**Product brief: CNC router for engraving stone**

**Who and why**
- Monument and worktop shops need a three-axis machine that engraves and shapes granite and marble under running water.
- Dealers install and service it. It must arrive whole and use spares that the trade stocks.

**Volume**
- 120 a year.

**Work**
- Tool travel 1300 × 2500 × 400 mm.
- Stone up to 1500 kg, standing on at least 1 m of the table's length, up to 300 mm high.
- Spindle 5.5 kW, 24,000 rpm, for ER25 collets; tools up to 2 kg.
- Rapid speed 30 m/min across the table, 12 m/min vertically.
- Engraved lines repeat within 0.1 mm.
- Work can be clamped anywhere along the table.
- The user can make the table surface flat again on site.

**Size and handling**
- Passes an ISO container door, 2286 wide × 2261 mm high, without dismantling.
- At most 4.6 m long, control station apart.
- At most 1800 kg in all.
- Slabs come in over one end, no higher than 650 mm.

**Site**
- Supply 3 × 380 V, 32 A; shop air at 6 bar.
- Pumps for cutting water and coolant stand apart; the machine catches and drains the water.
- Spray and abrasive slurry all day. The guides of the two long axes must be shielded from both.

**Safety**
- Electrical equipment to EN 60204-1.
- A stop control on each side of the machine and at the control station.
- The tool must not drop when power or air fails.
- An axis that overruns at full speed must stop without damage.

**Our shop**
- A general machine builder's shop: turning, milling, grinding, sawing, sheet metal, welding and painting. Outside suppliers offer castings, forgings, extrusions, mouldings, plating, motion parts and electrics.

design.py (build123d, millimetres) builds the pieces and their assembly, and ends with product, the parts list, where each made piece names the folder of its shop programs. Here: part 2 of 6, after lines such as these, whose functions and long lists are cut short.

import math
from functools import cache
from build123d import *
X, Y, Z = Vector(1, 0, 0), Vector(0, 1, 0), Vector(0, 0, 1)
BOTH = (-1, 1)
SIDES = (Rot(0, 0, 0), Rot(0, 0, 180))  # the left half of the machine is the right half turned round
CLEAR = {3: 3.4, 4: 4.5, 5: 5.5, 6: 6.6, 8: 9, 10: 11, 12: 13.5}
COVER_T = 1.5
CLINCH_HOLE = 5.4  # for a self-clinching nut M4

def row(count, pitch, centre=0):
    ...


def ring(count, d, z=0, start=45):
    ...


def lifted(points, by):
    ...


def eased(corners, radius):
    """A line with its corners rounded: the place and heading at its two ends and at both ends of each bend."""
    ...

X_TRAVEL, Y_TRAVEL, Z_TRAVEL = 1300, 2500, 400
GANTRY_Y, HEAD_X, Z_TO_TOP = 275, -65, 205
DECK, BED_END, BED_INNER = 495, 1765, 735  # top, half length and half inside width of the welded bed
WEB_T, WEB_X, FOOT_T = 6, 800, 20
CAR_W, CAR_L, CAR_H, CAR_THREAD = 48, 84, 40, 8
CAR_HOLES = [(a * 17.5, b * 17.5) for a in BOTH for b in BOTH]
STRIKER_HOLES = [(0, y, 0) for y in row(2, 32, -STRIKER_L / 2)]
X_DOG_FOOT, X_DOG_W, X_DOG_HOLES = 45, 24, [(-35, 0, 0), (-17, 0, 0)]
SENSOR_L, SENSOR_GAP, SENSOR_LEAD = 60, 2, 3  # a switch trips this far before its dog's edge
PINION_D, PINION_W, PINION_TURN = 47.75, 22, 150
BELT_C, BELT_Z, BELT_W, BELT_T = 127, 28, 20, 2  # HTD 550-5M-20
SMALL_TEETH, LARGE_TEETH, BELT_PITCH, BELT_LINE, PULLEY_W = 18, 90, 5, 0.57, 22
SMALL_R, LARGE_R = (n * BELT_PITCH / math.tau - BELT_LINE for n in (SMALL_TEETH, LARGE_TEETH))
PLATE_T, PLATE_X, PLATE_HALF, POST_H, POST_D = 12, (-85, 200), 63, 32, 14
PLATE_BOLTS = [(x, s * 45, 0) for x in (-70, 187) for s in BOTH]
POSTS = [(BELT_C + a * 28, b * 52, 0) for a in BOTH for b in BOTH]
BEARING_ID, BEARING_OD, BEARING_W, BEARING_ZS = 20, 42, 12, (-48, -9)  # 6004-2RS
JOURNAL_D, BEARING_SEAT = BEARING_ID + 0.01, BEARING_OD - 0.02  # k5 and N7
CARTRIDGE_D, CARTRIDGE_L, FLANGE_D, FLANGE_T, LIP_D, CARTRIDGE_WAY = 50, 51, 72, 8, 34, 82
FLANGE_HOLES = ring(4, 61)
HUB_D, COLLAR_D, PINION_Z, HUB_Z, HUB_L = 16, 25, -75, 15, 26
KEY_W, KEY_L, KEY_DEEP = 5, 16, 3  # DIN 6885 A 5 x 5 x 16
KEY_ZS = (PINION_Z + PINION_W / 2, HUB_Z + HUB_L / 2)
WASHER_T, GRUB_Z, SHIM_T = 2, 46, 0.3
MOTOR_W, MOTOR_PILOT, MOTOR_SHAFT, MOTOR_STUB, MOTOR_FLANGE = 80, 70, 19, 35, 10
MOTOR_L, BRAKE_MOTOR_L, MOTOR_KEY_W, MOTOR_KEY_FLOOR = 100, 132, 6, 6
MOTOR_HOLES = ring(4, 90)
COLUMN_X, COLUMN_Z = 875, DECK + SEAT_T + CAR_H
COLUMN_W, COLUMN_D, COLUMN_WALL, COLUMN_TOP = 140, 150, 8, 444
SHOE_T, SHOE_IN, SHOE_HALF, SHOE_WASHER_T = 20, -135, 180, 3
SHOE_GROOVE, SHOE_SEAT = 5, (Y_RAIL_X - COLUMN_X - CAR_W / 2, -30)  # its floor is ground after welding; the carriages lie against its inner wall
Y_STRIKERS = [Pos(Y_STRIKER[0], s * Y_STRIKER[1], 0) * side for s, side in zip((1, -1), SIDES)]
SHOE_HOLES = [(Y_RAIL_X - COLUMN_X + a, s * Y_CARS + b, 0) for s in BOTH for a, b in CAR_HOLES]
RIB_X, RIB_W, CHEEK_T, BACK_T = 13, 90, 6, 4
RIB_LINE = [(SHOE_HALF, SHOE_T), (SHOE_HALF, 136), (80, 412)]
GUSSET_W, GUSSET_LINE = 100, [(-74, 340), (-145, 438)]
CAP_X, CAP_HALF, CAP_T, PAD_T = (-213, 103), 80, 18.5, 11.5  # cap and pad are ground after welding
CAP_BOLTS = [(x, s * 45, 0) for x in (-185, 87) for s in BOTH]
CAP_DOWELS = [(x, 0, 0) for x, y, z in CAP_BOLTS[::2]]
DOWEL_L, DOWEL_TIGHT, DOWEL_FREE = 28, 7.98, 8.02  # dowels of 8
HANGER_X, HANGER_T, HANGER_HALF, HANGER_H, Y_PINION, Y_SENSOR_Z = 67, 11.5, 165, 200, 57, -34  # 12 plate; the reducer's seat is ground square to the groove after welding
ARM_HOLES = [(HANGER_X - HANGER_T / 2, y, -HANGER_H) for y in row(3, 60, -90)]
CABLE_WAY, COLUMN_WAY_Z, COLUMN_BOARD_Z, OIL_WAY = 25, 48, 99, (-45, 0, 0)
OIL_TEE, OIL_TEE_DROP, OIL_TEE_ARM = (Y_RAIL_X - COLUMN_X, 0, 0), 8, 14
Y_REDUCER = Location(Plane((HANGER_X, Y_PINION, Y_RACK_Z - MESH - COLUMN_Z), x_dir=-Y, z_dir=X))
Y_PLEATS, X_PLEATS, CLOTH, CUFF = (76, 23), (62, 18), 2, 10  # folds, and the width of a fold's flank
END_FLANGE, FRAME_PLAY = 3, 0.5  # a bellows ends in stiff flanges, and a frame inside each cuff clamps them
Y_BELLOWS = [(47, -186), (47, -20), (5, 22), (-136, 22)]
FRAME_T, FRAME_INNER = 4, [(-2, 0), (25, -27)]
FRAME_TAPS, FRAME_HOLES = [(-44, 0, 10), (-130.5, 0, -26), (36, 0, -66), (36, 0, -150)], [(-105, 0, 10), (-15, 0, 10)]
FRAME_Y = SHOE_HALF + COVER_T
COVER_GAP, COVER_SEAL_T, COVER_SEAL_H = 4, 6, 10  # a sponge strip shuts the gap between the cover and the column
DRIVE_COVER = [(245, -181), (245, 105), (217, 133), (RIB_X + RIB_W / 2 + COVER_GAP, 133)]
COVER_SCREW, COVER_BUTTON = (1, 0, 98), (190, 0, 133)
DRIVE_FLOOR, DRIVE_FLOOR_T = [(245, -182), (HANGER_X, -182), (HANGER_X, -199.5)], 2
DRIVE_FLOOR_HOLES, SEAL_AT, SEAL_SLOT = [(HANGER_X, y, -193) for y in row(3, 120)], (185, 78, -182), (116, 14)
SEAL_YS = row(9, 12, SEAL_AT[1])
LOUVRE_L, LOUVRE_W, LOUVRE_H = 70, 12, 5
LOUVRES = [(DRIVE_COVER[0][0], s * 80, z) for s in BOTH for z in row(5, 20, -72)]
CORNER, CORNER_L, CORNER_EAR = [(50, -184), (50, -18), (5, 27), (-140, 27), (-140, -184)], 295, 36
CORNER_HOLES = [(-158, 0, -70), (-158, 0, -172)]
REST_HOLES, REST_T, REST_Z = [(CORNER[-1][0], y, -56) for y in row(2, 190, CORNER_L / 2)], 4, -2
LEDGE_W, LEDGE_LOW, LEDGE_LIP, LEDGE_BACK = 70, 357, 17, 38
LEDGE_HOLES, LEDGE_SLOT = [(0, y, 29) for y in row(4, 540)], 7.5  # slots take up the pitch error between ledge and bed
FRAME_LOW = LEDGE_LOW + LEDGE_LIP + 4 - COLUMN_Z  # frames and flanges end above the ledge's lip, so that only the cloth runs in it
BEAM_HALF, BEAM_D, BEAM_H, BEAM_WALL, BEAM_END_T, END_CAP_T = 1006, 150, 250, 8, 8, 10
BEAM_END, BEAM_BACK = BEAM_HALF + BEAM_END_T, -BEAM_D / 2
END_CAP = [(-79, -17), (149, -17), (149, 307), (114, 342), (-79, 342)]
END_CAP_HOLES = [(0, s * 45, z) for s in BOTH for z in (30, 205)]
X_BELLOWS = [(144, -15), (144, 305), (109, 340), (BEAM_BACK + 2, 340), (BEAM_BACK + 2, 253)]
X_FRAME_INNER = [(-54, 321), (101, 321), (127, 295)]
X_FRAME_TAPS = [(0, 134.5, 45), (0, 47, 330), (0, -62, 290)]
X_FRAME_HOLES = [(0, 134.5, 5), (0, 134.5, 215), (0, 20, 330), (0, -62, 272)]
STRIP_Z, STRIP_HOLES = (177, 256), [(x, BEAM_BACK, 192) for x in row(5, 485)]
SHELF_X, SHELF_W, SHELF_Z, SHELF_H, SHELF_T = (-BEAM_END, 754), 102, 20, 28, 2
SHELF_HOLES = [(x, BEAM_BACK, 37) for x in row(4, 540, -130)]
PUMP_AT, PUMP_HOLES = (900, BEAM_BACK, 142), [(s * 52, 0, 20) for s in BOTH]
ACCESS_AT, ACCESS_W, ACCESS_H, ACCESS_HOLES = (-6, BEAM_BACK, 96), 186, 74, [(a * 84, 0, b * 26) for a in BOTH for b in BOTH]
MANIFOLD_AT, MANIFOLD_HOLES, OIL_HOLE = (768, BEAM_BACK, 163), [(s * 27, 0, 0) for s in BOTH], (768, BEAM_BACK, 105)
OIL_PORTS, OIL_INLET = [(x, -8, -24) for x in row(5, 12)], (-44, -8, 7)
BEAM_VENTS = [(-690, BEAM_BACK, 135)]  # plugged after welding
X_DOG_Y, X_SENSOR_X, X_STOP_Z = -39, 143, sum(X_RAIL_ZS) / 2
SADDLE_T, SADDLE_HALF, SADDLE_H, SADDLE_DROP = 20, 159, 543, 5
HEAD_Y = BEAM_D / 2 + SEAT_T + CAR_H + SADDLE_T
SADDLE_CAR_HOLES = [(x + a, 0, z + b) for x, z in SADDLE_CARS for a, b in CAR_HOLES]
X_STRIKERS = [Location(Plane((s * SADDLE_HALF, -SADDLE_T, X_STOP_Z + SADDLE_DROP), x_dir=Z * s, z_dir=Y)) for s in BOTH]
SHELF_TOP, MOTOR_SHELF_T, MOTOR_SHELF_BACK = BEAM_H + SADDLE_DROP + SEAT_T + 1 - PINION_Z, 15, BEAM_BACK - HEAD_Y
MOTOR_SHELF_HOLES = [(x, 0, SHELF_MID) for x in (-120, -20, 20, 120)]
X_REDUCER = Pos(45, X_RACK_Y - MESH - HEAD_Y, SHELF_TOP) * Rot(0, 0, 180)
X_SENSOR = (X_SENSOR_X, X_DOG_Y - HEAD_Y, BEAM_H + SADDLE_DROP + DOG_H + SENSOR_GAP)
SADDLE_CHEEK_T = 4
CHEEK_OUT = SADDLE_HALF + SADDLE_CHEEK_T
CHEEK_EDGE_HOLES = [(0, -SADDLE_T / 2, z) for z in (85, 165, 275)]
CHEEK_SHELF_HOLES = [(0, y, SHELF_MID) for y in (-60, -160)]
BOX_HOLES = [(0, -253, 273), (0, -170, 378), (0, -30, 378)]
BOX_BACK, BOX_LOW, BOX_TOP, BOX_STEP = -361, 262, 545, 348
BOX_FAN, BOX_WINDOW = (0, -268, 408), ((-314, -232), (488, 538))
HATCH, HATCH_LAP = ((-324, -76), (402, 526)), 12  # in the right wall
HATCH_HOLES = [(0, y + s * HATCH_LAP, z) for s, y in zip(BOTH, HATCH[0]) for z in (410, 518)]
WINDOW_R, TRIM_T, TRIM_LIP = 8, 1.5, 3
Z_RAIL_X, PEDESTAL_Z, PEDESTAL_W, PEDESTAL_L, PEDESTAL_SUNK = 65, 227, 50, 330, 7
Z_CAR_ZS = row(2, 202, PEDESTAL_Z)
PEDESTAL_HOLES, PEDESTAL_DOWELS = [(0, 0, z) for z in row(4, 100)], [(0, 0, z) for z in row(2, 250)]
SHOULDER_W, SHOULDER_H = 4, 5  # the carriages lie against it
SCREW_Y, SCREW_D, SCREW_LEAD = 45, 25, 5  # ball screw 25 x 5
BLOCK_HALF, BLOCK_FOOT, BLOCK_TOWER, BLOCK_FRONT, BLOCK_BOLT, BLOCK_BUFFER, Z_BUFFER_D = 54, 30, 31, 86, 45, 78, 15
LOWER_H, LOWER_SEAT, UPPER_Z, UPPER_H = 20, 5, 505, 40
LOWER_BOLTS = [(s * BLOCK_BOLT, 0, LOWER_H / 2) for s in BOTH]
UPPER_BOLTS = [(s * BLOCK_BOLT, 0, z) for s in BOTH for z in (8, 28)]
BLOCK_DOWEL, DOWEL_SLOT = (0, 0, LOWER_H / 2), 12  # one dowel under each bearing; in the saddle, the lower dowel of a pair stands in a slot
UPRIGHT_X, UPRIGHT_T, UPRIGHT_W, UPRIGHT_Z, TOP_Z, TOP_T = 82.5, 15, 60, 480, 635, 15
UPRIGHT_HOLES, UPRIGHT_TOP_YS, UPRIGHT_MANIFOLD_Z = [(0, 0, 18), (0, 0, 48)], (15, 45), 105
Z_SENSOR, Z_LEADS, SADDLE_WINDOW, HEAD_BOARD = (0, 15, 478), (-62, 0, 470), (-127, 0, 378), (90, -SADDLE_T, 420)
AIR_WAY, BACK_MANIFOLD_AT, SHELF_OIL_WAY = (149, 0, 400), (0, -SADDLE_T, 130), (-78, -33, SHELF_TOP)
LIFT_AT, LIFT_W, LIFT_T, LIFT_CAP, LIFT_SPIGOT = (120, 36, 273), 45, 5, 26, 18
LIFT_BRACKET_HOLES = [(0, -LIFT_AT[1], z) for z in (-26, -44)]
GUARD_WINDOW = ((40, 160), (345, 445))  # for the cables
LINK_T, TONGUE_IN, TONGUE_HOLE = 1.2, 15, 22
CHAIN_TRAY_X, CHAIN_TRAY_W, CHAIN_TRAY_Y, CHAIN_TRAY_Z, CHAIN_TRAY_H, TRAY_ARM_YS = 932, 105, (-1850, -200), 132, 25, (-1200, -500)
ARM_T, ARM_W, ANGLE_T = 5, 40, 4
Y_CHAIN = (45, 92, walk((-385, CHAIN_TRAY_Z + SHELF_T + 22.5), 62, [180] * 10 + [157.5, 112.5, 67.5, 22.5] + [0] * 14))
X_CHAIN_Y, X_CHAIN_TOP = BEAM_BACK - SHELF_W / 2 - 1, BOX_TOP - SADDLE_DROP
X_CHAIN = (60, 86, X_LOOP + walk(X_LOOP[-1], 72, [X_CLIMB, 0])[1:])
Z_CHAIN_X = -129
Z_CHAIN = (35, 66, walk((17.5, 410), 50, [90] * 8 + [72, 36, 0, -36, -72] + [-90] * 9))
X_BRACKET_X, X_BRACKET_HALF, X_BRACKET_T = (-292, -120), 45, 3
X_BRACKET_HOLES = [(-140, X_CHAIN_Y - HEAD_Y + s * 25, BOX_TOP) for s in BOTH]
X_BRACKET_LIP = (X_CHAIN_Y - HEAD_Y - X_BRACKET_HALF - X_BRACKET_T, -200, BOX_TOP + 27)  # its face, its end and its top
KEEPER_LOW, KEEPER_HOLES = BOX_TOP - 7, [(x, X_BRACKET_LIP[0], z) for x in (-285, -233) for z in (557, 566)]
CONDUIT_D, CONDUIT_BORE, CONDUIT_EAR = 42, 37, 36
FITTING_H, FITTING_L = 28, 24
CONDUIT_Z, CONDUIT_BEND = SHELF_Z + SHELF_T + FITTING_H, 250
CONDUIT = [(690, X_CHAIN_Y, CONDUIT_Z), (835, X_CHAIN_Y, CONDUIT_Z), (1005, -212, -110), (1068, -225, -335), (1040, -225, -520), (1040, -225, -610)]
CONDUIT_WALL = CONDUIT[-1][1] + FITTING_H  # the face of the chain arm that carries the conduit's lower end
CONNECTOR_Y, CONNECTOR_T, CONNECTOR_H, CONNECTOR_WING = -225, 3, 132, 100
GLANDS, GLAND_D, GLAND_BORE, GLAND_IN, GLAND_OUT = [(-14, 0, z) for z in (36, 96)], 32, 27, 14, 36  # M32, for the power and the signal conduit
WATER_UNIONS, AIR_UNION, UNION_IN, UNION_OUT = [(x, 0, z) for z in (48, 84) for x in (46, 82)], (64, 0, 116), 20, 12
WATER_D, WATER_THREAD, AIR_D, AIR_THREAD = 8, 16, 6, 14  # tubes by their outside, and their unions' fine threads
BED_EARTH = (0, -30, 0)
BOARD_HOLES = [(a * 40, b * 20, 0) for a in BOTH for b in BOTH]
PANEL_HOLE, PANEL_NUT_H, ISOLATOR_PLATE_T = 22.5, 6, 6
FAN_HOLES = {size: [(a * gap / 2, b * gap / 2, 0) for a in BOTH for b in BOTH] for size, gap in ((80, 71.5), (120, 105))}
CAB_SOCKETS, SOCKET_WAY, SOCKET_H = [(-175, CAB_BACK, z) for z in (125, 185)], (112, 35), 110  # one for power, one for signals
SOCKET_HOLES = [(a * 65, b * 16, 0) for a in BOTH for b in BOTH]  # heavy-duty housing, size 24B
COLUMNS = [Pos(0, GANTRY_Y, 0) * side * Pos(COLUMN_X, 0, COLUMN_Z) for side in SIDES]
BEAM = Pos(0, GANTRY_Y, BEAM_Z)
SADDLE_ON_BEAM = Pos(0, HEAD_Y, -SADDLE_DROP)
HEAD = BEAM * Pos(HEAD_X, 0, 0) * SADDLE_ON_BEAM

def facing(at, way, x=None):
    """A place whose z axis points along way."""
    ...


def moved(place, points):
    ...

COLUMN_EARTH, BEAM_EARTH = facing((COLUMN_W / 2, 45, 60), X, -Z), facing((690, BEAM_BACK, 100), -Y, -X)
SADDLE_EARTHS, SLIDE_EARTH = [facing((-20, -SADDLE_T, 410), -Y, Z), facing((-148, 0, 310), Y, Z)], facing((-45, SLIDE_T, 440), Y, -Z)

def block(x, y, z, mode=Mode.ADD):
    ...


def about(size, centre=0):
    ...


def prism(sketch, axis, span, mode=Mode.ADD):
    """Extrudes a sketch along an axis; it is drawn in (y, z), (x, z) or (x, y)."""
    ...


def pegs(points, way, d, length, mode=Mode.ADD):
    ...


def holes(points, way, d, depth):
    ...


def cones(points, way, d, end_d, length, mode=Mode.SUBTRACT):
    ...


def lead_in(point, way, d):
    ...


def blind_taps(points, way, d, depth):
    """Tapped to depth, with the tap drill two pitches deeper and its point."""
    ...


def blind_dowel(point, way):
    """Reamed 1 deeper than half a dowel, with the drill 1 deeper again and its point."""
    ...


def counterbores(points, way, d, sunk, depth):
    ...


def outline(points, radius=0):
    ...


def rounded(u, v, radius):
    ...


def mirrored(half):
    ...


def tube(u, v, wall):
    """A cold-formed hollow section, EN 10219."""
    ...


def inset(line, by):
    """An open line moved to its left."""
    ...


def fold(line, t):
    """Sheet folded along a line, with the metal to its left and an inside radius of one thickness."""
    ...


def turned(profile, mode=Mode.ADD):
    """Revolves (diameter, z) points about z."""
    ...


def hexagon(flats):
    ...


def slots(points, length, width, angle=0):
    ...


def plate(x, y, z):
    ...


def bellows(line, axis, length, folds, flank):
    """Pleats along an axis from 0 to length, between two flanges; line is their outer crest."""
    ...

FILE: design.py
def y_frame(play):
    inner, edge = Y_BELLOWS[-1][0], [(Y_BELLOWS[0][0], FRAME_LOW), *Y_BELLOWS[1:]]
    return outline([*inset(edge, play), (inner, -36), (inner + 11, -36), (inner + 11, 0), *FRAME_INNER, (FRAME_INNER[1][0], FRAME_LOW)])


def x_frame(play):
    return outline([*inset(X_BELLOWS, play), (X_FRAME_INNER[0][0], X_BELLOWS[-1][1]), *X_FRAME_INNER, (X_FRAME_INNER[-1][0], X_BELLOWS[0][1])])


FRAME_END = BED_END + CORNER_L - COVER_T
NEAR_L, FAR_L = (FRAME_END - FRAME_Y + s * GANTRY_Y for s in (1, -1))
LEFT_L, RIGHT_L = (BEAM_END - CHEEK_OUT + s * HEAD_X for s in (1, -1))


def make_near_bellows():
    return bellows(Y_BELLOWS, "y", NEAR_L, *Y_PLEATS)


def make_far_bellows():
    return bellows(Y_BELLOWS, "y", FAR_L, *Y_PLEATS)


def make_left_bellows():
    return bellows(X_BELLOWS, "x", LEFT_L, *X_PLEATS)


def make_right_bellows():
    return bellows(X_BELLOWS, "x", RIGHT_L, *X_PLEATS)


def make_bellows_flange():
    with BuildPart() as part:
        prism(y_frame(0), "y", about(END_FLANGE))
        holes(lifted(FRAME_TAPS + FRAME_HOLES, -Y * END_FLANGE / 2), Y, CLEAR[5], END_FLANGE)
    return part.part


def make_x_bellows_flange():
    """The large holes clear the heads of the saddle cheek's screws."""
    with BuildPart() as part:
        prism(x_frame(0), "x", about(END_FLANGE))
        holes(lifted(X_FRAME_TAPS + X_FRAME_HOLES, -X * END_FLANGE / 2), X, CLEAR[5], END_FLANGE)
        holes(lifted(moved(SADDLE_ON_BEAM, CHEEK_EDGE_HOLES + CHEEK_SHELF_HOLES), -X * END_FLANGE / 2), X, BUTTON_HEAD[5] + 1, END_FLANGE)
    return part.part


def make_bellows_frame():
    with BuildPart() as part:
        prism(y_frame(CLOTH + FRAME_PLAY), "y", about(FRAME_T))
        holes(lifted(FRAME_TAPS, -Y * FRAME_T / 2), Y, 4, FRAME_T)
        holes(lifted(FRAME_HOLES, -Y * FRAME_T / 2), Y, CLEAR[5], FRAME_T)
    return part.part


def make_x_bellows_frame():
    with BuildPart() as part:
        prism(x_frame(CLOTH + FRAME_PLAY), "x", about(FRAME_T))
        holes(lifted(X_FRAME_TAPS, -X * FRAME_T / 2), X, 4, FRAME_T)
        holes(lifted(X_FRAME_HOLES, -X * FRAME_T / 2), X, CLEAR[4], FRAME_T)
    return part.part


def make_bellows_ledge():
    with BuildPart() as part:
        prism(fold([(0, LEDGE_BACK), (0, 0), (LEDGE_W, 0), (LEDGE_W, LEDGE_LIP)], SHELF_T), "y", about(BED_END - 5))
        prism(slots([(y, z) for x, y, z in LEDGE_HOLES], LEDGE_SLOT, CLEAR[5]), "x", (0, SHELF_T), Mode.SUBTRACT)
    return part.part


def corner_box(hand):
    inner, low, top = CORNER[-1][0], CORNER[-1][1], DECK - COLUMN_Z - 4
    with BuildPart() as part:
        prism(fold(CORNER, COVER_T), "y", (0, CORNER_L - COVER_T))
        block((inner, inner + COVER_T), (0, 4 * COVER_T), (low, top + 2 * COVER_T), Mode.SUBTRACT)  # relief for the ear
        prism(fold([(inner - CORNER_EAR, 0), (inner + COVER_T, 0), (inner + COVER_T, 20)], COVER_T), "z", (low, top))
        holes(CORNER_HOLES, Y, CLEAR[5], COVER_T)
        holes(REST_HOLES, X, CLEAR[4], COVER_T)
        if hand < 0:
            mirror(about=Plane.XZ, mode=Mode.REPLACE)
    return part.part


def make_corner_box_a():
    return corner_box(1)


def make_corner_box_b():
    return corner_box(-1)


def make_corner_plate():
    with BuildPart() as part:
        prism(outline(CORNER), "y", about(COVER_T))
        holes(lifted(FRAME_TAPS, -Y * COVER_T / 2), Y, CLEAR[4], COVER_T)
    return part.part


def make_bellows_rest():
    """Carries the folded bellows inside a corner box"""
    wall, span = CORNER[-1][0] + COVER_T, about(230, CORNER_L / 2)
    with BuildPart() as part:
        prism(fold([(wall + 60, REST_Z), (wall, REST_Z), (wall, -70)], REST_T), "y", span)
        holes(lifted(REST_HOLES, X * COVER_T), X, 4, REST_T)
    return part.part


# ======== Cable chains and what carries them
def tongue_holes(chain, end, face):
    """The two holes in a chain's first (0) or last (-1) link, as (along, up, across); face is 1 on the link's left."""
    height, width, pins = chain
    pin, inner = (pins[0], pins[1]) if end == 0 else (pins[-1], pins[-2])
    inward = (inner - pin).normalized()
    left = Z.cross(inward) * (1 if end == 0 else -1)
    return [pin + inward * TONGUE_IN + left * (face * height / 2) + Z * (s * TONGUE_HOLE) for s in BOTH]


def chain_link(chain, inner, end=None, face=0):
    """Two cheeks with their locking keys and two bars; an end link has a tongue on one face in place of the bars."""
    height, width, pins = chain
    pitch, out = round((pins[1] - pins[0]).length), width / 2 - LINK_T * (1 + 0.9 * inner)
    with BuildPart() as part:
        for s in BOTH:
            prism(slots([(0, 0)], pitch + height - inner, height - inner), "z", (s * out, s * (out - LINK_T)))
            prism(slots([(0, 0)], (pitch - height / 3) / 1.4, height / 5), "z", (s * out, s * (out + LINK_T)))
        if end is None:
            with Locations(*[(0, s * (height - LINK_T - 2) / 2) for s in BOTH]):
                Box(pitch / 2.5, LINK_T, 2 * out - LINK_T)
        else:
            way = 1 if end else -1
            at = way * (pitch / 2 - TONGUE_IN)
            block((way * pitch / 2, way * 2 * pitch), about(2 * height), about(width), Mode.SUBTRACT)
            block(about(2 * TONGUE_IN - 2, at), (face * height / 2, face * (height / 2 - 2)), about(2 * out - LINK_T))
            holes([(at, face * height / 2, s * TONGUE_HOLE) for s in BOTH], Y * -face, CLEAR[5], 2)
    return part.part


def cable_chain(chain, faces):
    """Drawn in xy from its first pin; faces are the sides of its two end links that are screwed down."""
    pins = chain[2]
    places = [Location((a + b) / 2 - pins[0], (0, 0, math.degrees(math.atan2((b - a).Y, (b - a).X)))) for a, b in zip(pins, pins[1:])]
    plain = [chain_link(chain, 0), chain_link(chain, 1)]
    links = [chain_link(chain, 0, 0, faces[0]), *[plain[i % 2] for i in range(1, len(places) - 1)], chain_link(chain, (len(places) - 1) % 2, -1, faces[1])]
    with BuildPart() as part:
        add([at * link for at, link in zip(places, links)], clean=False)
    return part.part


Y_CHAIN_PLANE = facing((CHAIN_TRAY_X, 0, 0), X, Y)
X_CHAIN_PLANE = BEAM * facing((0, X_CHAIN_Y, 0), -Y, X)
Z_CHAIN_PLANE = HEAD * facing((Z_CHAIN_X, 0, 0), X, Y)
Y_FIXED, Y_MOVING = (moved(Y_CHAIN_PLANE, tongue_holes(Y_CHAIN, end, 1)) for end in (0, -1))
X_FIXED, X_MOVING = (moved(X_CHAIN_PLANE, tongue_holes(X_CHAIN, end, 1)) for end in (0, -1))
Z_FIXED, Z_MOVING = (moved(Z_CHAIN_PLANE, tongue_holes(Z_CHAIN, end, face)) for end, face in ((0, 1), (-1, -1)))


def make_y_chain():
    return cable_chain(Y_CHAIN, (1, 1))


def make_x_chain():
    return cable_chain(X_CHAIN, (1, 1))


def make_z_chain():
    return cable_chain(Z_CHAIN, (1, -1))


CHAIN_TRAY = Pos(CHAIN_TRAY_X, 0, CHAIN_TRAY_Z)
TRAY_ARM_HOLES = [(s * 30, 0, 0) for s in BOTH]
CONNECTOR = CHAIN_TRAY * Pos(0, CONNECTOR_Y, SHELF_T)
CONNECTOR_HOLES = [(s * 30, -30, 0) for s in BOTH]


def make_tray_arm():
    with BuildPart() as part:
        prism(outline([(0, 0), (ARM_W, 0), (ARM_W, ANGLE_T), (ANGLE_T, ANGLE_T), (ANGLE_T, ARM_W), (0, ARM_W)]), "x", (WEB_X - CHAIN_TRAY_X, CHAIN_TRAY_W / 2))
        holes(lifted(TRAY_ARM_HOLES, Y * ARM_W / 2), Z, CLEAR[5], ANGLE_T)
    return part.part


def make_chain_tray():
    half = CHAIN_TRAY_W / 2
    with BuildPart() as part:
        prism(fold([(-half, CHAIN_TRAY_H), (-half, 0), (half, 0), (half, CHAIN_TRAY_H)], SHELF_T), "y", CHAIN_TRAY_Y)
        holes([p for y in TRAY_ARM_YS for p in lifted(TRAY_ARM_HOLES, Y * y)], Z, CLEAR[5], SHELF_T)
        holes(moved(CHAIN_TRAY.inverse(), Y_FIXED + moved(CONNECTOR, [*CONNECTOR_HOLES, BED_EARTH])), -Z, CLEAR[5], SHELF_T)
    return part.part


def make_connector_plate():
    """The cables pass it unbroken, in sealed glands; water and air are joined on a wing beside the tray"""
    with BuildPart() as part:
        prism(fold([(-45, 0), (0, 0), (0, CONNECTOR_H)], CONNECTOR_T), "x", about(96))
        block((0, CONNECTOR_WING), (-CONNECTOR_T, 0), (CHAIN_TRAY_H + 5, CONNECTOR_H))
        holes([*CONNECTOR_HOLES, BED_EARTH], Z, CLEAR[5], CONNECTOR_T)
        for points, thread in ((GLANDS, GLAND_D), (WATER_UNIONS, WATER_THREAD), ([AIR_UNION], AIR_THREAD)):
            holes(points, -Y, thread + 0.5, CONNECTOR_T)
    return part.part


def make_conduit_gland():
    """Takes a floor conduit; its insert seals round each cable and grips it, and is not drawn"""
    with BuildPart() as part:
        prism(hexagon(41), "z", (0, 8))
        pegs([(0, 0, 8)], Z, 42, GLAND_OUT - 8)
        pegs([(0, 0, 0)], -Z, GLAND_D, GLAND_IN)
        holes([(0, 0, -GLAND_IN)], Z, GLAND_BORE, GLAND_IN + GLAND_OUT)
    return part.part


def make_conduit_nut():
    return nut(GLAND_D, 41, 7)


def heavy_socket():
    """Keyed bulkhead housing with its hood latched on."""
    with BuildPart() as part:
        prism(rounded(about(140), about(43), 4), "z", (0, 4))
        prism(rounded(about(120), about(42), 5), "z", (4, SOCKET_H - 24))
        prism(rounded(about(SOCKET_WAY[0] - 2), about(SOCKET_WAY[1] - 2), 4), "z", (-12, 0))
        block(about(104), about(48), (22, 28))
        pegs([(0, 0, SOCKET_H)], -Z, 41, 24)
        holes(SOCKET_HOLES, Z, CLEAR[4], 4)
    return part.part


def make_harness_socket():
    return heavy_socket()


def make_signal_socket():
    return heavy_socket()


def union(tube_d, thread):
    """A push-in bulkhead union: it grips a tube by its outside at each end."""
    with BuildPart() as part:
        prism(hexagon(thread + 3), "z", (0, UNION_OUT - 3))
        pegs([(0, 0, -UNION_IN)], Z, tube_d + 5, UNION_IN + UNION_OUT)
        pegs([(0, 0, 0)], -Z, thread, UNION_IN - 3)
        holes([(0, 0, -UNION_IN)], Z, tube_d - 2, UNION_IN + UNION_OUT)
        holes([(0, 0, -UNION_IN)], Z, tube_d, 15)
        holes([(0, 0, UNION_OUT)], -Z, tube_d, 15)
    return part.part


def make_bulkhead_fitting():
    return union(WATER_D, WATER_THREAD)


def make_air_fitting():
    return union(AIR_D, AIR_THREAD)


# ======== Belt reducer
def keyway(span):
    block((0, HUB_D / 2 + KEY_W - KEY_DEEP + 0.3), about(KEY_W), span, Mode.SUBTRACT)


def make_reducer_plate():
    with BuildPart() as part:
        prism(rounded(PLATE_X, about(2 * PLATE_HALF), 8), "z", (0, PLATE_T))
        holes([(0, 0, 0)], Z, LIP_D, PLATE_T)
        holes([(0, 0, 0)], Z, BEARING_OD, BEARING_ZS[1] + BEARING_W + SHIM_T)  # the outer bearing is the cartridge's pilot
        lead_in((0, 0, 0), Z, BEARING_OD)
        holes(FLANGE_HOLES, Z, 5, PLATE_T)
        holes(POSTS, Z, 6, PLATE_T)
        prism(slots(PLATE_BOLTS, 15, CLEAR[8], 90), "z", (0, PLATE_T), Mode.SUBTRACT)  # they set the mesh
    return part.part


def make_motor_plate():
    with BuildPart() as part:
        prism(rounded(about(88), about(2 * PLATE_HALF), 8), "z", (-PLATE_T, 0))
        holes([(0, 0, 0)], -Z, MOTOR_PILOT, PLATE_T)
        lead_in((0, 0, 0), -Z, MOTOR_PILOT)
        holes(MOTOR_HOLES, -Z, 6, PLATE_T)
        prism(slots([(x - BELT_C, y) for x, y, z in POSTS], 13, CLEAR[6]), "z", (-PLATE_T, 0), Mode.SUBTRACT)  # they tension the belt
    return part.part


def make_motor_post():
    with BuildPart() as part:
        turned([(CLEAR[6], 0), (POST_D - 1, 0), (POST_D, 0.5), (POST_D, POST_H - 0.5), (POST_D - 1, POST_H), (CLEAR[6], POST_H)])
    return part.part


def make_bearing_cartridge():
    with BuildPart() as part:
        turned([(LIP_D, -CARTRIDGE_L), (CARTRIDGE_D - 2, -CARTRIDGE_L), (CARTRIDGE_D, 1 - CARTRIDGE_L), (CARTRIDGE_D, -FLANGE_T), (FLANGE_D, -FLANGE_T), (FLANGE_D, 0),
                (BEARING_SEAT + 1, 0), (BEARING_SEAT, -0.5), (BEARING_SEAT, BEARING_ZS[0]), (LIP_D, BEARING_ZS[0])])
        holes(FLANGE_HOLES, -Z, CLEAR[5], FLANGE_T)
    return part.part


def make_pinion_shaft():
    low, high, lead = PINION_Z + 0.5, HUB_Z + HUB_L - 0.5, 0.5
    shoulder, collar = PINION_Z + PINION_W, (BEARING_ZS[0] + BEARING_W, BEARING_ZS[1])
    with BuildPart() as part:
        turned([(0, low), (HUB_D - 2 * lead, low), (HUB_D, low + lead), (HUB_D, shoulder), (JOURNAL_D - 2 * lead, shoulder), (JOURNAL_D, shoulder + lead),
                (JOURNAL_D, collar[0]), (COLLAR_D, collar[0]), (COLLAR_D, collar[1]), (JOURNAL_D, collar[1]),
                (JOURNAL_D, HUB_Z - lead), (JOURNAL_D - 2 * lead, HUB_Z), (HUB_D, HUB_Z), (HUB_D, high - lead), (HUB_D - 2 * lead, high), (0, high)])
        prism(slots([(0, z) for z in KEY_ZS], KEY_L, KEY_W, 90), "x", (HUB_D / 2 - KEY_DEEP, HUB_D / 2), Mode.SUBTRACT)
        blind_taps([(0, 0, low)], Z, 6, 12)
        blind_taps([(0, 0, high)], -Z, 6, 12)
    return part.part


def make_key():
    with BuildPart() as part:
        prism(slots([(0, 0)], KEY_L, KEY_W, 90), "x", (0, KEY_W))
    return part.part


def make_pinion():
    """Drawn to its pitch circle."""
    with BuildPart() as part:
        turned([(HUB_D, 0), (PINION_D - 2, 0), (PINION_D, 1), (PINION_D, PINION_W - 1), (PINION_D - 2, PINION_W), (HUB_D, PINION_W)])
        keyway((0, PINION_W))
    return part.part


def pulley_teeth(radius, teeth):
    with BuildSketch() as sketch:
        Circle(radius)
        with PolarLocations(radius - 0.55, teeth):
            Circle(1.6, mode=Mode.SUBTRACT)
    return sketch.sketch


def make_large_pulley():
    with BuildPart() as part:
        prism(pulley_teeth(LARGE_R, LARGE_TEETH), "z", about(PULLEY_W))
        for s in BOTH:
            holes([(0, 0, s * 4)], Z * s, 2 * LARGE_R - 20, PULLEY_W)
        pegs([(0, 0, -HUB_L / 2)], Z, 40, HUB_L)
        holes(ring(6, 82, -4, 0), Z, 26, 8)
        holes([(0, 0, -HUB_L / 2)], Z, HUB_D, HUB_L)
        keyway(about(HUB_L))
    return part.part


def make_small_pulley():
    flange, half = 33, PULLEY_W / 2
    with BuildPart() as part:
        prism(pulley_teeth(SMALL_R, SMALL_TEETH), "z", about(PULLEY_W))
        pegs([(0, 0, -half)], -Z, flange, 1)
        pegs([(0, 0, half)], Z, flange, 13)
        holes([(0, 0, -half - 1)], Z, MOTOR_SHAFT, PULLEY_W + 14)
        for way in (X, Y):
            holes([(0, 0, GRUB_Z - BELT_Z)], way, 6, flange)
    return part.part


def belt_loop(more):
    large, small, lean = LARGE_R + more, SMALL_R + more, (LARGE_R - SMALL_R) / BELT_C
    a, b = Vector(lean, math.sqrt(1 - lean**2)), Vector(lean, -math.sqrt(1 - lean**2))
    with BuildSketch() as sketch:
        with BuildLine():
            ThreePointArc(a * large, -X * large, b * large)
            Line(b * large, X * BELT_C + b * small)
            ThreePointArc(X * BELT_C + b * small, X * (BELT_C + small), X * BELT_C + a * small)
            Line(X * BELT_C + a * small, a * large)
        make_face()
    return sketch.sketch


def make_belt():
    with BuildPart() as part:
        prism(belt_loop(BELT_T), "z", about(BELT_W))
        prism(belt_loop(0), "z", about(BELT_W), Mode.SUBTRACT)
    return part.part


def motor_plugs(length):
    """Mouths of the power and the encoder plug."""
    return [(x, -MOTOR_W / 2 - 6, length - back) for x, back in ((-8, 44), (8, 16))]


def servo(length):
    half, waist = MOTOR_W / 2, 25
    quarter = [(half, -waist + 4), (half, waist - 4), (half - 4, waist), (waist, waist), (waist, half - 4), (waist - 4, half)]
    body = [Vector(p).rotate(Axis.Z, 90 * i) for i in range(4) for p in quarter[1:]]
    with BuildPart() as part:
        prism(rounded(about(MOTOR_W), about(MOTOR_W), 6), "z", (0, MOTOR_FLANGE))
        prism(outline(body), "z", (MOTOR_FLANGE, length - 6))
        pegs([(0, 0, length - 6)], Z, 62, 6)
        pegs([(0, 0, 0)], -Z, MOTOR_PILOT - 0.03, 3)
        pegs(motor_plugs(length), Y, 18, 8)
        holes(MOTOR_HOLES, Z, CLEAR[6], MOTOR_FLANGE)
        holes([(0, 0, -3)], Z, MOTOR_SHAFT + 0.1, 33.1)
    return part.part


def make_servo_motor():
    return servo(MOTOR_L)


def make_brake_servo_motor():
    return servo(BRAKE_MOTOR_L)


def motor_shaft():
    with BuildPart() as part:
        turned([(0, -MOTOR_STUB), (MOTOR_SHAFT - 1, -MOTOR_STUB), (MOTOR_SHAFT, 0.5 - MOTOR_STUB), (MOTOR_SHAFT, 30), (0, 30)])
        prism(slots([(0, -18)], 28, MOTOR_KEY_W, 90), "x", (MOTOR_KEY_FLOOR, MOTOR_SHAFT), Mode.SUBTRACT)  # a pulley's set screw drives in the keyway
    return part.part


def make_servo_shaft():
    return motor_shaft()


def make_brake_servo_shaft():
    return motor_shaft()


def sleeve(bore, d, length):
    with BuildPart() as part:
        turned([(bore, 0), (d, 0), (d, length), (bore, length)])
    return part.part


def make_bearing_inner():
    return sleeve(BEARING_ID, 27, BEARING_W)


def make_bearing_outer():
    return sleeve(27.1, BEARING_OD, BEARING_W)


def make_end_washer():
    return sleeve(CLEAR[6], 22, WASHER_T)


def make_bearing_shim():
    """Chosen to take up the end play."""
    return sleeve(30, BEARING_OD, SHIM_T)


def make_shoe_washer():
    return sleeve(6.4, 17, SHOE_WASHER_T)


# ======== Columns
def make_column_shoe():
    with BuildPart() as part:
        block((SHOE_IN, COLUMN_W / 2), about(2 * SHOE_HALF), (-SHOE_GROOVE, SHOE_T))
        block(SHOE_SEAT, about(2 * SHOE_HALF), (-SHOE_GROOVE, 0), Mode.SUBTRACT)
        holes(SHOE_HOLES, Z, CLEAR[6], SHOE_T)
        holes([p for at in Y_STRIKERS for p in moved(at, STRIKER_HOLES)], Z, CLEAR[8], SHOE_T)
        holes([OIL_WAY], Z, 11, SHOE_T)
        holes([OIL_TEE], Z, 5, SHOE_T)
        for s in BOTH:
            blind_taps(lifted(FRAME_HOLES, Y * s * SHOE_HALF), Y * -s, 5, 13)
    return part.part


def cable_ways(points, way, d, depth):
    holes(points, way, d, depth)
    cones(points, way, d + 3, d, 1.5)


COLUMN_BOARD = facing((COLUMN_W / 2, 0, COLUMN_BOARD_Z), X, Y)


def make_column_tube():
    with BuildPart() as part:
        prism(tube(about(COLUMN_W), about(COLUMN_D), COLUMN_WALL), "z", (SHOE_T, COLUMN_TOP))
        cable_ways([(COLUMN_W / 2, 0, COLUMN_WAY_Z)], -X, CABLE_WAY, COLUMN_WALL)
        holes([COLUMN_EARTH.position], -X, 5, COLUMN_WALL)
        holes(moved(COLUMN_BOARD, BOARD_HOLES), -X, 3, COLUMN_WALL)
    return part.part


def make_rib_cheek():
    with BuildPart() as part:
        prism(outline([(COLUMN_D / 2, SHOE_T), *RIB_LINE, (COLUMN_D / 2, RIB_LINE[-1][1])]), "x", about(CHEEK_T))
    return part.part


def make_rib_back():
    with BuildPart() as part:
        prism(fold(RIB_LINE, BACK_T), "x", about(RIB_W - 2 * CHEEK_T))
        holes([(s * (COVER_SCREW[0] - RIB_X), SHOE_HALF, COVER_SCREW[2]) for s in BOTH], -Y, 4, BACK_T)
    return part.part


def make_gusset_cheek():
    (x0, z0), (x1, z1) = GUSSET_LINE
    with BuildPart() as part:
        prism(outline([(-COLUMN_W / 2, COLUMN_TOP), (-COLUMN_W / 2, z0), (x0, z0), (x1, z1), (x1, COLUMN_TOP)]), "y", about(CHEEK_T))
    return part.part


GUSSET_SLOPE = Vector(GUSSET_LINE[1]) - Vector(GUSSET_LINE[0])
GUSSET_BACK = facing((GUSSET_LINE[0][0], 0, GUSSET_LINE[0][1]), (GUSSET_SLOPE.Y, 0, -GUSSET_SLOPE.X), (GUSSET_SLOPE.X, 0, GUSSET_SLOPE.Y))


def make_gusset_back():
    return plate((0, round(GUSSET_SLOPE.length)), about(GUSSET_W - 2 * CHEEK_T), (0, BACK_T))


def beam_flange(t, bolt, dowel):
    with BuildPart() as part:
        prism(rounded(CAP_X, about(2 * CAP_HALF), 5), "z", (0, t))
        holes(CAP_BOLTS, Z, bolt, t)
        holes(CAP_DOWELS, Z, dowel, t)
        holes([(0, 0, 0)], Z, 40, t)
    return part.part


def make_column_cap():
    """Two dowels, tight in the right cap, hold the beam square; the left column finds its place on its rail before its bolts are tightened."""
    return beam_flange(CAP_T, CLEAR[12], DOWEL_TIGHT)


def make_beam_pad():
    return beam_flange(PAD_T, 12, DOWEL_FREE)


def make_hanger():
    """Carries the Y reducer under the column"""
    with BuildPart() as part:
        block((HANGER_X - HANGER_T, HANGER_X), about(2 * HANGER_HALF), (-HANGER_H, -SHOE_GROOVE))
        holes([Y_REDUCER.position], -X, CARTRIDGE_WAY, HANGER_T)
        holes(moved(Y_REDUCER, PLATE_BOLTS), -X, 8, HANGER_T)
        holes([(HANGER_X, 0, Y_SENSOR_Z)], -X, 12, HANGER_T)
        holes(DRIVE_FLOOR_HOLES, -X, 5, HANGER_T)
        blind_taps(ARM_HOLES, Z, 6, 14)
    return part.part


def make_louvre():
    """The hood of one louvre, on z = 0 and open toward -y."""
    l, w, h = LOUVRE_L / 2, LOUVRE_W / 2, LOUVRE_H
    with BuildPart() as part:
        prism(outline([(-l, -COVER_T), (l, -COVER_T), (l, 0), (l - h, h), (h - l, h), (-l, 0)]), "y", (-w, w))
        prism(outline([(-w, -COVER_T), (w, -COVER_T), (w, 0), (-w, h)]), "x", (-l, l), Mode.INTERSECT)
    return part.part


def round_column(more):
    return rounded(about(COLUMN_W + 2 * more), about(COLUMN_D + 2 * more), 2 * COLUMN_WALL + more)

def make_cover_seal():
    """Runs along the ribs and round the column; the drive cover's edge squeezes it by a third."""
    rib, span = RIB_X + RIB_W / 2, about(COVER_SEAL_H, DRIVE_COVER[-1][1] - 2)
    with BuildPart() as part:
        prism(round_column(COVER_SEAL_T), "z", span)
        block((rib, rib + COVER_SEAL_T), about(2 * SHOE_HALF), span)
        prism(round_column(0), "z", span, Mode.SUBTRACT)
        block((-COLUMN_W, rib), about(2 * SHOE_HALF), span, Mode.SUBTRACT)
    return part.part


def make_drive_cover(louvres=True):
    with BuildPart() as part:
        prism(fold(DRIVE_COVER, COVER_T), "y", about(2 * SHOE_HALF))
        prism(round_column(COVER_GAP), "z", (0, COLUMN_TOP), Mode.SUBTRACT)
        holes([COVER_BUTTON], -Z, PANEL_HOLE, COVER_T)
        for sunk, mode in ((0, Mode.ADD), (COVER_T, Mode.SUBTRACT)) * louvres:
            with Locations(*[facing(p, X, Y) for p in lifted(LOUVRES, -X * sunk)]):
                add(make_louvre(), mode=mode)
    return part.part


def make_drive_cover_end():
    (inner, knee), (out, low), top = FRAME_INNER[1], DRIVE_COVER[0], DRIVE_COVER[-1][1]
    notch, edge = (53, -168), RIB_X - RIB_W / 2  # the notch clears the ledge
    with BuildPart() as part:
        prism(outline([(SHOE_IN, 0), *FRAME_INNER, (inner, notch[1]), notch, (notch[0], low), *DRIVE_COVER[:3], (edge, top), (edge, SHOE_T), (SHOE_IN, SHOE_T)]), "y", about(COVER_T))
        holes(lifted(FRAME_HOLES, -Y * COVER_T / 2), Y, CLEAR[5], COVER_T)
        holes(lifted([COVER_SCREW], -Y * COVER_T / 2), Y, CLEAR[4], COVER_T)
    return part.part


def make_drive_floor():
    """Keeps fingers out of the belt, and stays with the cables when the cover comes off."""
    with BuildPart() as part:
        prism(fold(DRIVE_FLOOR, DRIVE_FLOOR_T), "y", about(2 * SHOE_HALF))
        holes(DRIVE_FLOOR_HOLES, X, CLEAR[5], DRIVE_FLOOR_T)
        prism(slots([SEAL_AT], *SEAL_SLOT, 90), "z", (SEAL_AT[2] - DRIVE_FLOOR_T, SEAL_AT[2]), Mode.SUBTRACT)
    return part.part


def make_cable_seal():
    """Grips the cables; ways that aren't used stay shut by their membranes, which are drawn pierced"""
    (length, width), t = SEAL_SLOT, DRIVE_FLOOR_T
    with BuildPart() as part:
        for lip, span in ((2, (0, 2)), (0, (-t, 0)), (6, (-t - 2, -t))):
            prism(slots([(0, 0)], length + lip, width + lip, 90), "z", span)
        holes([(0, y - SEAL_AT[1], 2) for y in SEAL_YS], -Z, 8, t + 4)
    return part.part


CONDUIT_LOW = [(CONDUIT[-1][0] + s * CONDUIT_EAR, CONDUIT_WALL, CONDUIT[-1][2] + FITTING_L / 2) for s in BOTH]
CONDUIT_HIGH = [(CONDUIT[0][0] + FITTING_L / 2, X_CHAIN_Y + s * CONDUIT_EAR, SHELF_Z + SHELF_T) for s in BOTH]


def make_chain_arm():
    """Pulls the Y chain and holds the conduit's foot"""
    under, mid = -HANGER_H - ARM_T, CHAIN_TRAY_X - COLUMN_X
    tongue, ears = moved(COLUMNS[0].inverse(), Y_MOVING), moved(COLUMNS[0].inverse() * BEAM, CONDUIT_LOW)
    wing = (ears[0].X - 10, ears[1].X + 10)
    with BuildPart() as part:
        block(about(80, mid), (tongue[0].Y - 20, ARM_HOLES[-1][1] + 15), (under, -HANGER_H))
        block((mid, wing[1]), (CONDUIT_WALL + 20, CONDUIT_WALL + 65), (under, -HANGER_H))
        prism(fold([(CONDUIT_WALL, ears[0].Z + 14), (CONDUIT_WALL, under), (CONDUIT_WALL + 30, under)], ARM_T), "x", wing)
        holes(ARM_HOLES, -Z, CLEAR[6], ARM_T)
        holes([(p.X, p.Y, under) for p in tongue], Z, 5, ARM_T)
        holes(ears, Y, 5, ARM_T)
    return part.part


def make_conduit():
    stations = eased([Vector(CONDUIT[0]) + X * FITTING_L, *CONDUIT[1:-1], Vector(CONDUIT[-1]) + Z * FITTING_L], CONDUIT_BEND)
    with BuildPart() as part:
        with BuildLine():
            for i, ((a, way), (b, after)) in enumerate(zip(stations, stations[1:])):
                TangentArc(a, b, tangent=way) if i % 2 else Line(a, b)
        with BuildSketch(Plane(stations[0][0], z_dir=X)):
            Circle(CONDUIT_D / 2)
            Circle(CONDUIT_BORE / 2, mode=Mode.SUBTRACT)
        sweep(clean=False)
    return part.part


def make_conduit_fitting():
    """The conduit plugs in along z; the foot is toward +y."""
    with BuildPart() as part:
        pegs([(0, 0, 0)], Z, CONDUIT_D + 8, FITTING_L)
        block(about(2 * CONDUIT_EAR + 16), (FITTING_H - 4, FITTING_H), (0, FITTING_L))
        holes([(0, 0, 0)], Z, CONDUIT_BORE, FITTING_L)
        holes([(s * CONDUIT_EAR, FITTING_H, FITTING_L / 2) for s in BOTH], -Y, CLEAR[5], 4)
    return part.part


# ======== Beam
X_DOGS = [Pos(s * (X_TRAVEL / 2 + SENSOR_LEAD) + X_SENSOR_X, X_DOG_Y, BEAM_H) * side for s, side in zip((1, -1), SIDES)]


def make_beam_tube():
    feet = [side * Pos(COLUMN_X, 0, 0) for side in SIDES]
    with BuildPart() as part:
        prism(tube(about(BEAM_D), (0, BEAM_H), BEAM_WALL), "x", (-BEAM_HALF, BEAM_HALF))
        holes([p for foot in feet for p in moved(foot, CAP_BOLTS)], Z, 12, BEAM_WALL)
        cable_ways([foot.position for foot in feet], Z, CABLE_WAY, BEAM_WALL)
        holes([p for dog in X_DOGS for p in moved(dog, X_DOG_HOLES)], -Z, 5, BEAM_WALL)
        holes(STRIP_HOLES + SHELF_HOLES + BEAM_VENTS + [BEAM_EARTH.position] + moved(Pos(MANIFOLD_AT), MANIFOLD_HOLES), Y, 5, BEAM_WALL)
        holes(moved(Pos(PUMP_AT), PUMP_HOLES), Y, 6, BEAM_WALL)
        cable_ways([OIL_HOLE], Y, 18, BEAM_WALL)
        cable_ways([ACCESS_AT], Y, CABLE_WAY, BEAM_WALL)
        holes(moved(Pos(ACCESS_AT), ACCESS_HOLES), Y, 5, BEAM_WALL)
    return part.part


def make_access_plate():
    """Covers the hole by which the cables are drawn through the beam."""
    with BuildPart() as part:
        prism(rounded(about(ACCESS_W), about(ACCESS_H), 2), "y", (-COVER_T, 0))
        holes(ACCESS_HOLES, -Y, CLEAR[5], COVER_T)
    return part.part


def make_beam_end():
    with BuildPart() as part:
        prism(rounded(about(BEAM_D), (0, BEAM_H), 2 * BEAM_WALL), "x", about(BEAM_END_T))
        holes(lifted(END_CAP_HOLES, -X * BEAM_END_T / 2), X, 6, BEAM_END_T)
    return part.part


def make_end_cap():
    with BuildPart() as part:
        prism(outline(END_CAP, 3), "x", about(END_CAP_T))
        holes(lifted(END_CAP_HOLES, -X * END_CAP_T / 2), X, CLEAR[6], END_CAP_T)
        holes(lifted(X_FRAME_TAPS, -X * END_CAP_T / 2), X, CLEAR[4], END_CAP_T)
    return part.part


def make_beam_strip():
    with BuildPart() as part:
        block(about(2 * BEAM_END - 1), (BEAM_BACK - COVER_T, BEAM_BACK), STRIP_Z)
        holes(STRIP_HOLES, -Y, CLEAR[5], COVER_T)
    return part.part


def make_chain_shelf():
    lip, top = BEAM_BACK - SHELF_W, SHELF_Z + SHELF_H
    with BuildPart() as part:
        prism(fold([(lip, top), (lip, SHELF_Z), (BEAM_BACK, SHELF_Z), (BEAM_BACK, top)], SHELF_T), "x", (SHELF_X[0] + 0.5, SHELF_X[1]))
        holes(SHELF_HOLES, -Y, CLEAR[5], SHELF_T)
        holes(lifted(SHELF_HOLES, -Y * SHELF_W), Y, 11, SHELF_T)  # for the driver
        holes(moved(BEAM.inverse(), X_FIXED) + CONDUIT_HIGH, -Z, CLEAR[5], SHELF_T)
    return part.part


def make_oil_pump():
    """Lid, timer and hand plunger of the central lubricator; its zero is on the beam, under the lid."""
    with BuildPart() as part:
        prism(rounded((-62, 62), (-112, 0), 6), "z", (0, 7))
        block((-60, 60), (-3, 0), (7, 32))
        prism(rounded((-38, 31), (-110, -6), 4), "z", (7, 77))
        block((-31, 24), (-112, -110), (17, 69))
        block((-24, -8), (-112, -111), (36, 50), Mode.SUBTRACT)  # display
        with Locations(*[(10, -112, z) for z in row(2, 14, 43)]):
            Box(14, 2, 8)  # keys
        pegs([(46, -92, 7)], Z, 26, 12)
        pegs([(-8, -30, 77)], Z, 14, 36)
        pegs([(-38, -45, 55)], -X, 10, 10)
        holes(PUMP_HOLES, -Y, CLEAR[6], 3)
    return part.part


def make_oil_tank():
    with BuildPart() as part:
        prism(rounded((-56, 56), (-108, -4), 10), "z", (-94, 0))
        prism(rounded((-53, 53), (-105, -7), 7), "z", (-91, 0), Mode.SUBTRACT)
    return part.part


def make_oil_manifold():
    with BuildPart() as part:
        block(about(68), (-16, 0), about(24))
        pegs(OIL_PORTS, Z, 9, 12)
        pegs([OIL_INLET], X, 9, -2 * OIL_INLET[0])
        holes(MANIFOLD_HOLES, -Y, CLEAR[5], 16)
    return part.part


def make_oil_tee():
    with BuildPart() as part:
        block(about(12), about(12), (-14, 0))
        pegs([(0, 0, 0)], Z, 5, 8)
        for way in (X, Y, -Y):
            pegs([(0, 0, -OIL_TEE_DROP)], way, 7, OIL_TEE_ARM)
    return part.part


# ======== Head
PEDESTALS = [Pos(s * Z_RAIL_X, 0, PEDESTAL_Z) * Rot(0, turn, 0) for s, turn in ((1, 0), (-1, 180))]
SADDLE_DOWELS = [moved(PEDESTALS[0], PEDESTAL_DOWELS), [Vector(BLOCK_DOWEL) + Z * z for z in (0, UPPER_Z)]]  # two pairs, each from below
UPRIGHTS = [Pos(s * UPRIGHT_X, 0, UPRIGHT_Z) for s in BOTH]
SADDLE_BOARD = facing(HEAD_BOARD, -Y, X)
PEDESTAL_CAR_HOLES = [(a, 0, z - PEDESTAL_Z + b) for z in Z_CAR_ZS for a, b in CAR_HOLES]
HEAD_MANIFOLD = facing((-UPRIGHT_T / 2, UPRIGHT_W / 2, UPRIGHT_MANIFOLD_Z), Y, Z)


def make_saddle():
    with BuildPart() as part:
        prism(rounded(about(2 * SADDLE_HALF), (0, SADDLE_H), 3), "y", (-SADDLE_T, 0))
        counterbores(SADDLE_CAR_HOLES + MOTOR_SHELF_HOLES, -Y, 6, 7, SADDLE_T)
        holes([p for at in PEDESTALS for p in moved(at, PEDESTAL_HOLES)] + LOWER_BOLTS + lifted(UPPER_BOLTS, Z * UPPER_Z), -Y, CLEAR[8], SADDLE_T)
        holes([high for low, high in SADDLE_DOWELS], -Y, DOWEL_FREE, SADDLE_T)
        prism(slots([(low.X, low.Z) for low, high in SADDLE_DOWELS], DOWEL_SLOT, DOWEL_FREE, 90), "y", (-SADDLE_T, 0), Mode.SUBTRACT)
        counterbores([(p.X, 0, p.Z) for at in X_STRIKERS for p in moved(at, STRIKER_HOLES)], -Y, 8, 9, SADDLE_T)
        holes([p for at in UPRIGHTS for p in moved(at, UPRIGHT_HOLES)], -Y, CLEAR[6], SADDLE_T)
        holes(moved(Pos(LIFT_AT), LIFT_BRACKET_HOLES), -Y, 6, SADDLE_T)
        holes(moved(HEAD.inverse(), Z_FIXED), -Y, 5, SADDLE_T)
        holes([(p.X, 0, p.Z) for p in [*(at.position for at in SADDLE_EARTHS), *lifted(MANIFOLD_HOLES, Vector(BACK_MANIFOLD_AT))]], -Y, 5, SADDLE_T)
        holes([(Z_SENSOR[0], 0, Z_SENSOR[2])], -Y, 12, SADDLE_T)
        holes([Z_LEADS], -Y, 24, SADDLE_T)
        holes([AIR_WAY], -Y, 9, SADDLE_T)
        prism(rounded(about(48, SADDLE_WINDOW[0]), about(44, SADDLE_WINDOW[2]), 10), "y", (-SADDLE_T, 0), Mode.SUBTRACT)
        blind_taps(moved(SADDLE_BOARD, BOARD_HOLES), Y, 3, 9)
        for s in BOTH:
            blind_taps(lifted(CHEEK_EDGE_HOLES, X * s * SADDLE_HALF), X * -s, 5, 14)
    return part.part


def make_motor_shelf():
    with BuildPart() as part:
        prism(rounded(about(2 * SADDLE_HALF), (MOTOR_SHELF_BACK, -SADDLE_T), 3), "z", (SHELF_TOP - MOTOR_SHELF_T, SHELF_TOP))
        holes([X_REDUCER.position], -Z, CARTRIDGE_WAY, MOTOR_SHELF_T)
        holes(moved(X_REDUCER, PLATE_BOLTS), -Z, 8, MOTOR_SHELF_T)
        holes([(*X_SENSOR[:2], SHELF_TOP)], -Z, 12, MOTOR_SHELF_T)
        holes([SHELF_OIL_WAY], -Z, CLEAR[6], MOTOR_SHELF_T)
        blind_taps(lifted(MOTOR_SHELF_HOLES, -Y * SADDLE_T), -Y, 6, 15)
        for s in BOTH:
            blind_taps(lifted(CHEEK_SHELF_HOLES, X * s * SADDLE_HALF), X * -s, 5, 14)
    return part.part


def make_saddle_cheek():
    """Stiffens the shelf, carries the motor box and takes the end of an X bellows; its tail runs 4 above the beam strip"""
    back, knee, tail, low, top, under = -262, MOTOR_SHELF_BACK + 22, STRIP_Z[1] + SADDLE_DROP + 4, -10, 400, 298
    with BuildPart() as part:
        prism(outline([(back, tail), (knee, tail), (knee, under), (-45, under), (1 - SADDLE_T, 272), (1 - SADDLE_T, low), (0, low), (0, top),
                       (-190, top), (-190, BOX_STEP - 2), (back, BOX_STEP - 2)]), "x", about(SADDLE_CHEEK_T))
        holes(lifted(CHEEK_EDGE_HOLES + CHEEK_SHELF_HOLES, -X * SADDLE_CHEEK_T / 2), X, CLEAR[5], SADDLE_CHEEK_T)
        holes(lifted(BOX_HOLES + moved(SADDLE_ON_BEAM.inverse(), X_FRAME_HOLES), -X * SADDLE_CHEEK_T / 2), X, 4, SADDLE_CHEEK_T)
    return part.part


def make_motor_box():
    with BuildPart() as part:
        prism(fold([(0, BOX_TOP), (BOX_BACK, BOX_TOP), (BOX_BACK, BOX_LOW), (MOTOR_SHELF_BACK - 3, BOX_LOW)], COVER_T), "x", about(2 * CHEEK_OUT))
        holes(X_BRACKET_HOLES, -Z, CLEAR[5], COVER_T)
    return part.part


def fan_opening(place, size, depth):
    way = -Plane(place).z_dir
    holes([place.position], way, size - 6, depth)
    holes(moved(place, FAN_HOLES[size]), way, CLEAR[4], depth)


def box_side(left):
    step = MOTOR_SHELF_BACK - 3
    with BuildPart() as part:
        prism(outline([(0, BOX_TOP), (BOX_BACK, BOX_TOP), (BOX_BACK, BOX_LOW), (step, BOX_LOW), (step, BOX_STEP), (0, BOX_STEP)]), "x", (0, COVER_T))
        holes(BOX_HOLES, X, CLEAR[4], COVER_T)
        if left:
            fan_opening(facing(BOX_FAN, -X, Y), 120, COVER_T)
        else:
            holes(HATCH_HOLES, X, CLINCH_HOLE, COVER_T)
        prism(rounded(*(BOX_WINDOW if left else HATCH), WINDOW_R), "x", (0, COVER_T), Mode.SUBTRACT)
    return part.part


def make_left_box_side():
    return box_side(True)


def make_right_box_side():
    return box_side(False)


def make_box_hatch():
    """Belt, motor and board are reached through it, with the box and its cables in place."""
    (y0, y1), (z0, z1) = HATCH
    with BuildPart() as part:
        prism(rounded((y0 - HATCH_LAP - 8, y1 + HATCH_LAP + 8), (z0 - HATCH_LAP, z1 + HATCH_LAP), 5), "x", (0, COVER_T))
        holes(HATCH_HOLES, X, CLEAR[4], COVER_T)
    return part.part


def edge_trim(window):
    """A U-section round a window in a cover that lies from x = 0."""
    def rim(more):
        return rounded(*[(low - more, high + more) for low, high in window], WINDOW_R + more)
    with BuildPart() as part:
        prism(rim(0), "x", (0, COVER_T))
        for span in ((-TRIM_T, 0), (COVER_T, COVER_T + TRIM_T)):
            prism(rim(TRIM_LIP), "x", span)
        prism(rim(-TRIM_T), "x", (-TRIM_T, COVER_T + TRIM_T), Mode.SUBTRACT)
    return part.part


def make_box_trim():
    return edge_trim(BOX_WINDOW)


def make_guard_trim():
    return edge_trim(GUARD_WINDOW)


def make_x_chain_bracket():
    mid, t, wall = X_CHAIN_Y - HEAD_Y, X_BRACKET_T, -CHEEK_OUT - COVER_T - 0.5
    (near, lip_end, lip_top), far, top = X_BRACKET_LIP, mid + X_BRACKET_HALF + t, BOX_TOP + t
    with BuildPart() as part:
        block(X_BRACKET_X, (near + 2 * t + 4, far - 2 * t), (BOX_TOP, top))
        prism(fold([(near, lip_top), (near, BOX_TOP), (mid, BOX_TOP)], t), "x", (X_BRACKET_X[0], lip_end))
        prism(fold([(mid, top), (near, top), (near, BOX_TOP - 20)], t), "x", (-195, wall))
        prism(outline([(-195, BOX_TOP - 8), (-195, BOX_TOP - 32), (-236, BOX_TOP - 50), (-236, BOX_TOP - 56), (wall, BOX_TOP - 56), (wall, BOX_TOP - 8)]), "y", (near, near + t))
        holes(X_BRACKET_HOLES + moved(HEAD.inverse(), X_MOVING), Z, CLEAR[5], t)
        holes(KEEPER_HOLES, Y, 3, t)
    return part.part


def make_chain_keeper():
    """Reaches down beside the X chain's last links and keeps them in line."""
    face, end, top = X_BRACKET_LIP
    with BuildPart() as part:
        prism(rounded((X_BRACKET_X[0], end), (KEEPER_LOW, top), 4), "y", (face - COVER_T, face))
        holes(KEEPER_HOLES, -Y, CLEAR[3], COVER_T)
    return part.part


def make_pedestal():
    """Screwed on from the saddle's back. The right one is dowelled; the left one is tightened last, while the slide is run up and down."""
    shoulder = (CAR_W / 2, CAR_W / 2 + SHOULDER_W)
    with BuildPart() as part:
        block((-PEDESTAL_W / 2, shoulder[1]), (0, PEDESTAL_W), about(PEDESTAL_L))
        block(shoulder, (PEDESTAL_W, PEDESTAL_W + SHOULDER_H), about(PEDESTAL_L))
        counterbores(PEDESTAL_CAR_HOLES, Y, 6, PEDESTAL_SUNK, PEDESTAL_W)
        blind_taps(PEDESTAL_HOLES, Y, 8, 18)
        holes(PEDESTAL_DOWELS, Y, DOWEL_TIGHT, PEDESTAL_W)
    return part.part


def bearing_block(height, bolts, seat, floor, lip):
    half = [(BLOCK_HALF, 0), (BLOCK_HALF, BLOCK_FOOT), (BLOCK_TOWER, BLOCK_FOOT), (BLOCK_TOWER, BLOCK_FRONT)]
    with BuildPart() as part:
        prism(outline(mirrored(half)), "z", (0, height))
        fillet(part.edges().filter_by(Axis.Z).group_by(Axis.Y)[1].sort_by(Axis.X)[1:3], 7)
        blind_taps(bolts, Y, 8, 18)  # tightened from the saddle's back
        blind_dowel(BLOCK_DOWEL, Y)
        holes([(0, SCREW_Y, 0)], Z, lip, height)
        holes([(0, SCREW_Y, floor)], Z, seat, height)
        lead_in((0, SCREW_Y, height), -Z, seat)
    return part.part
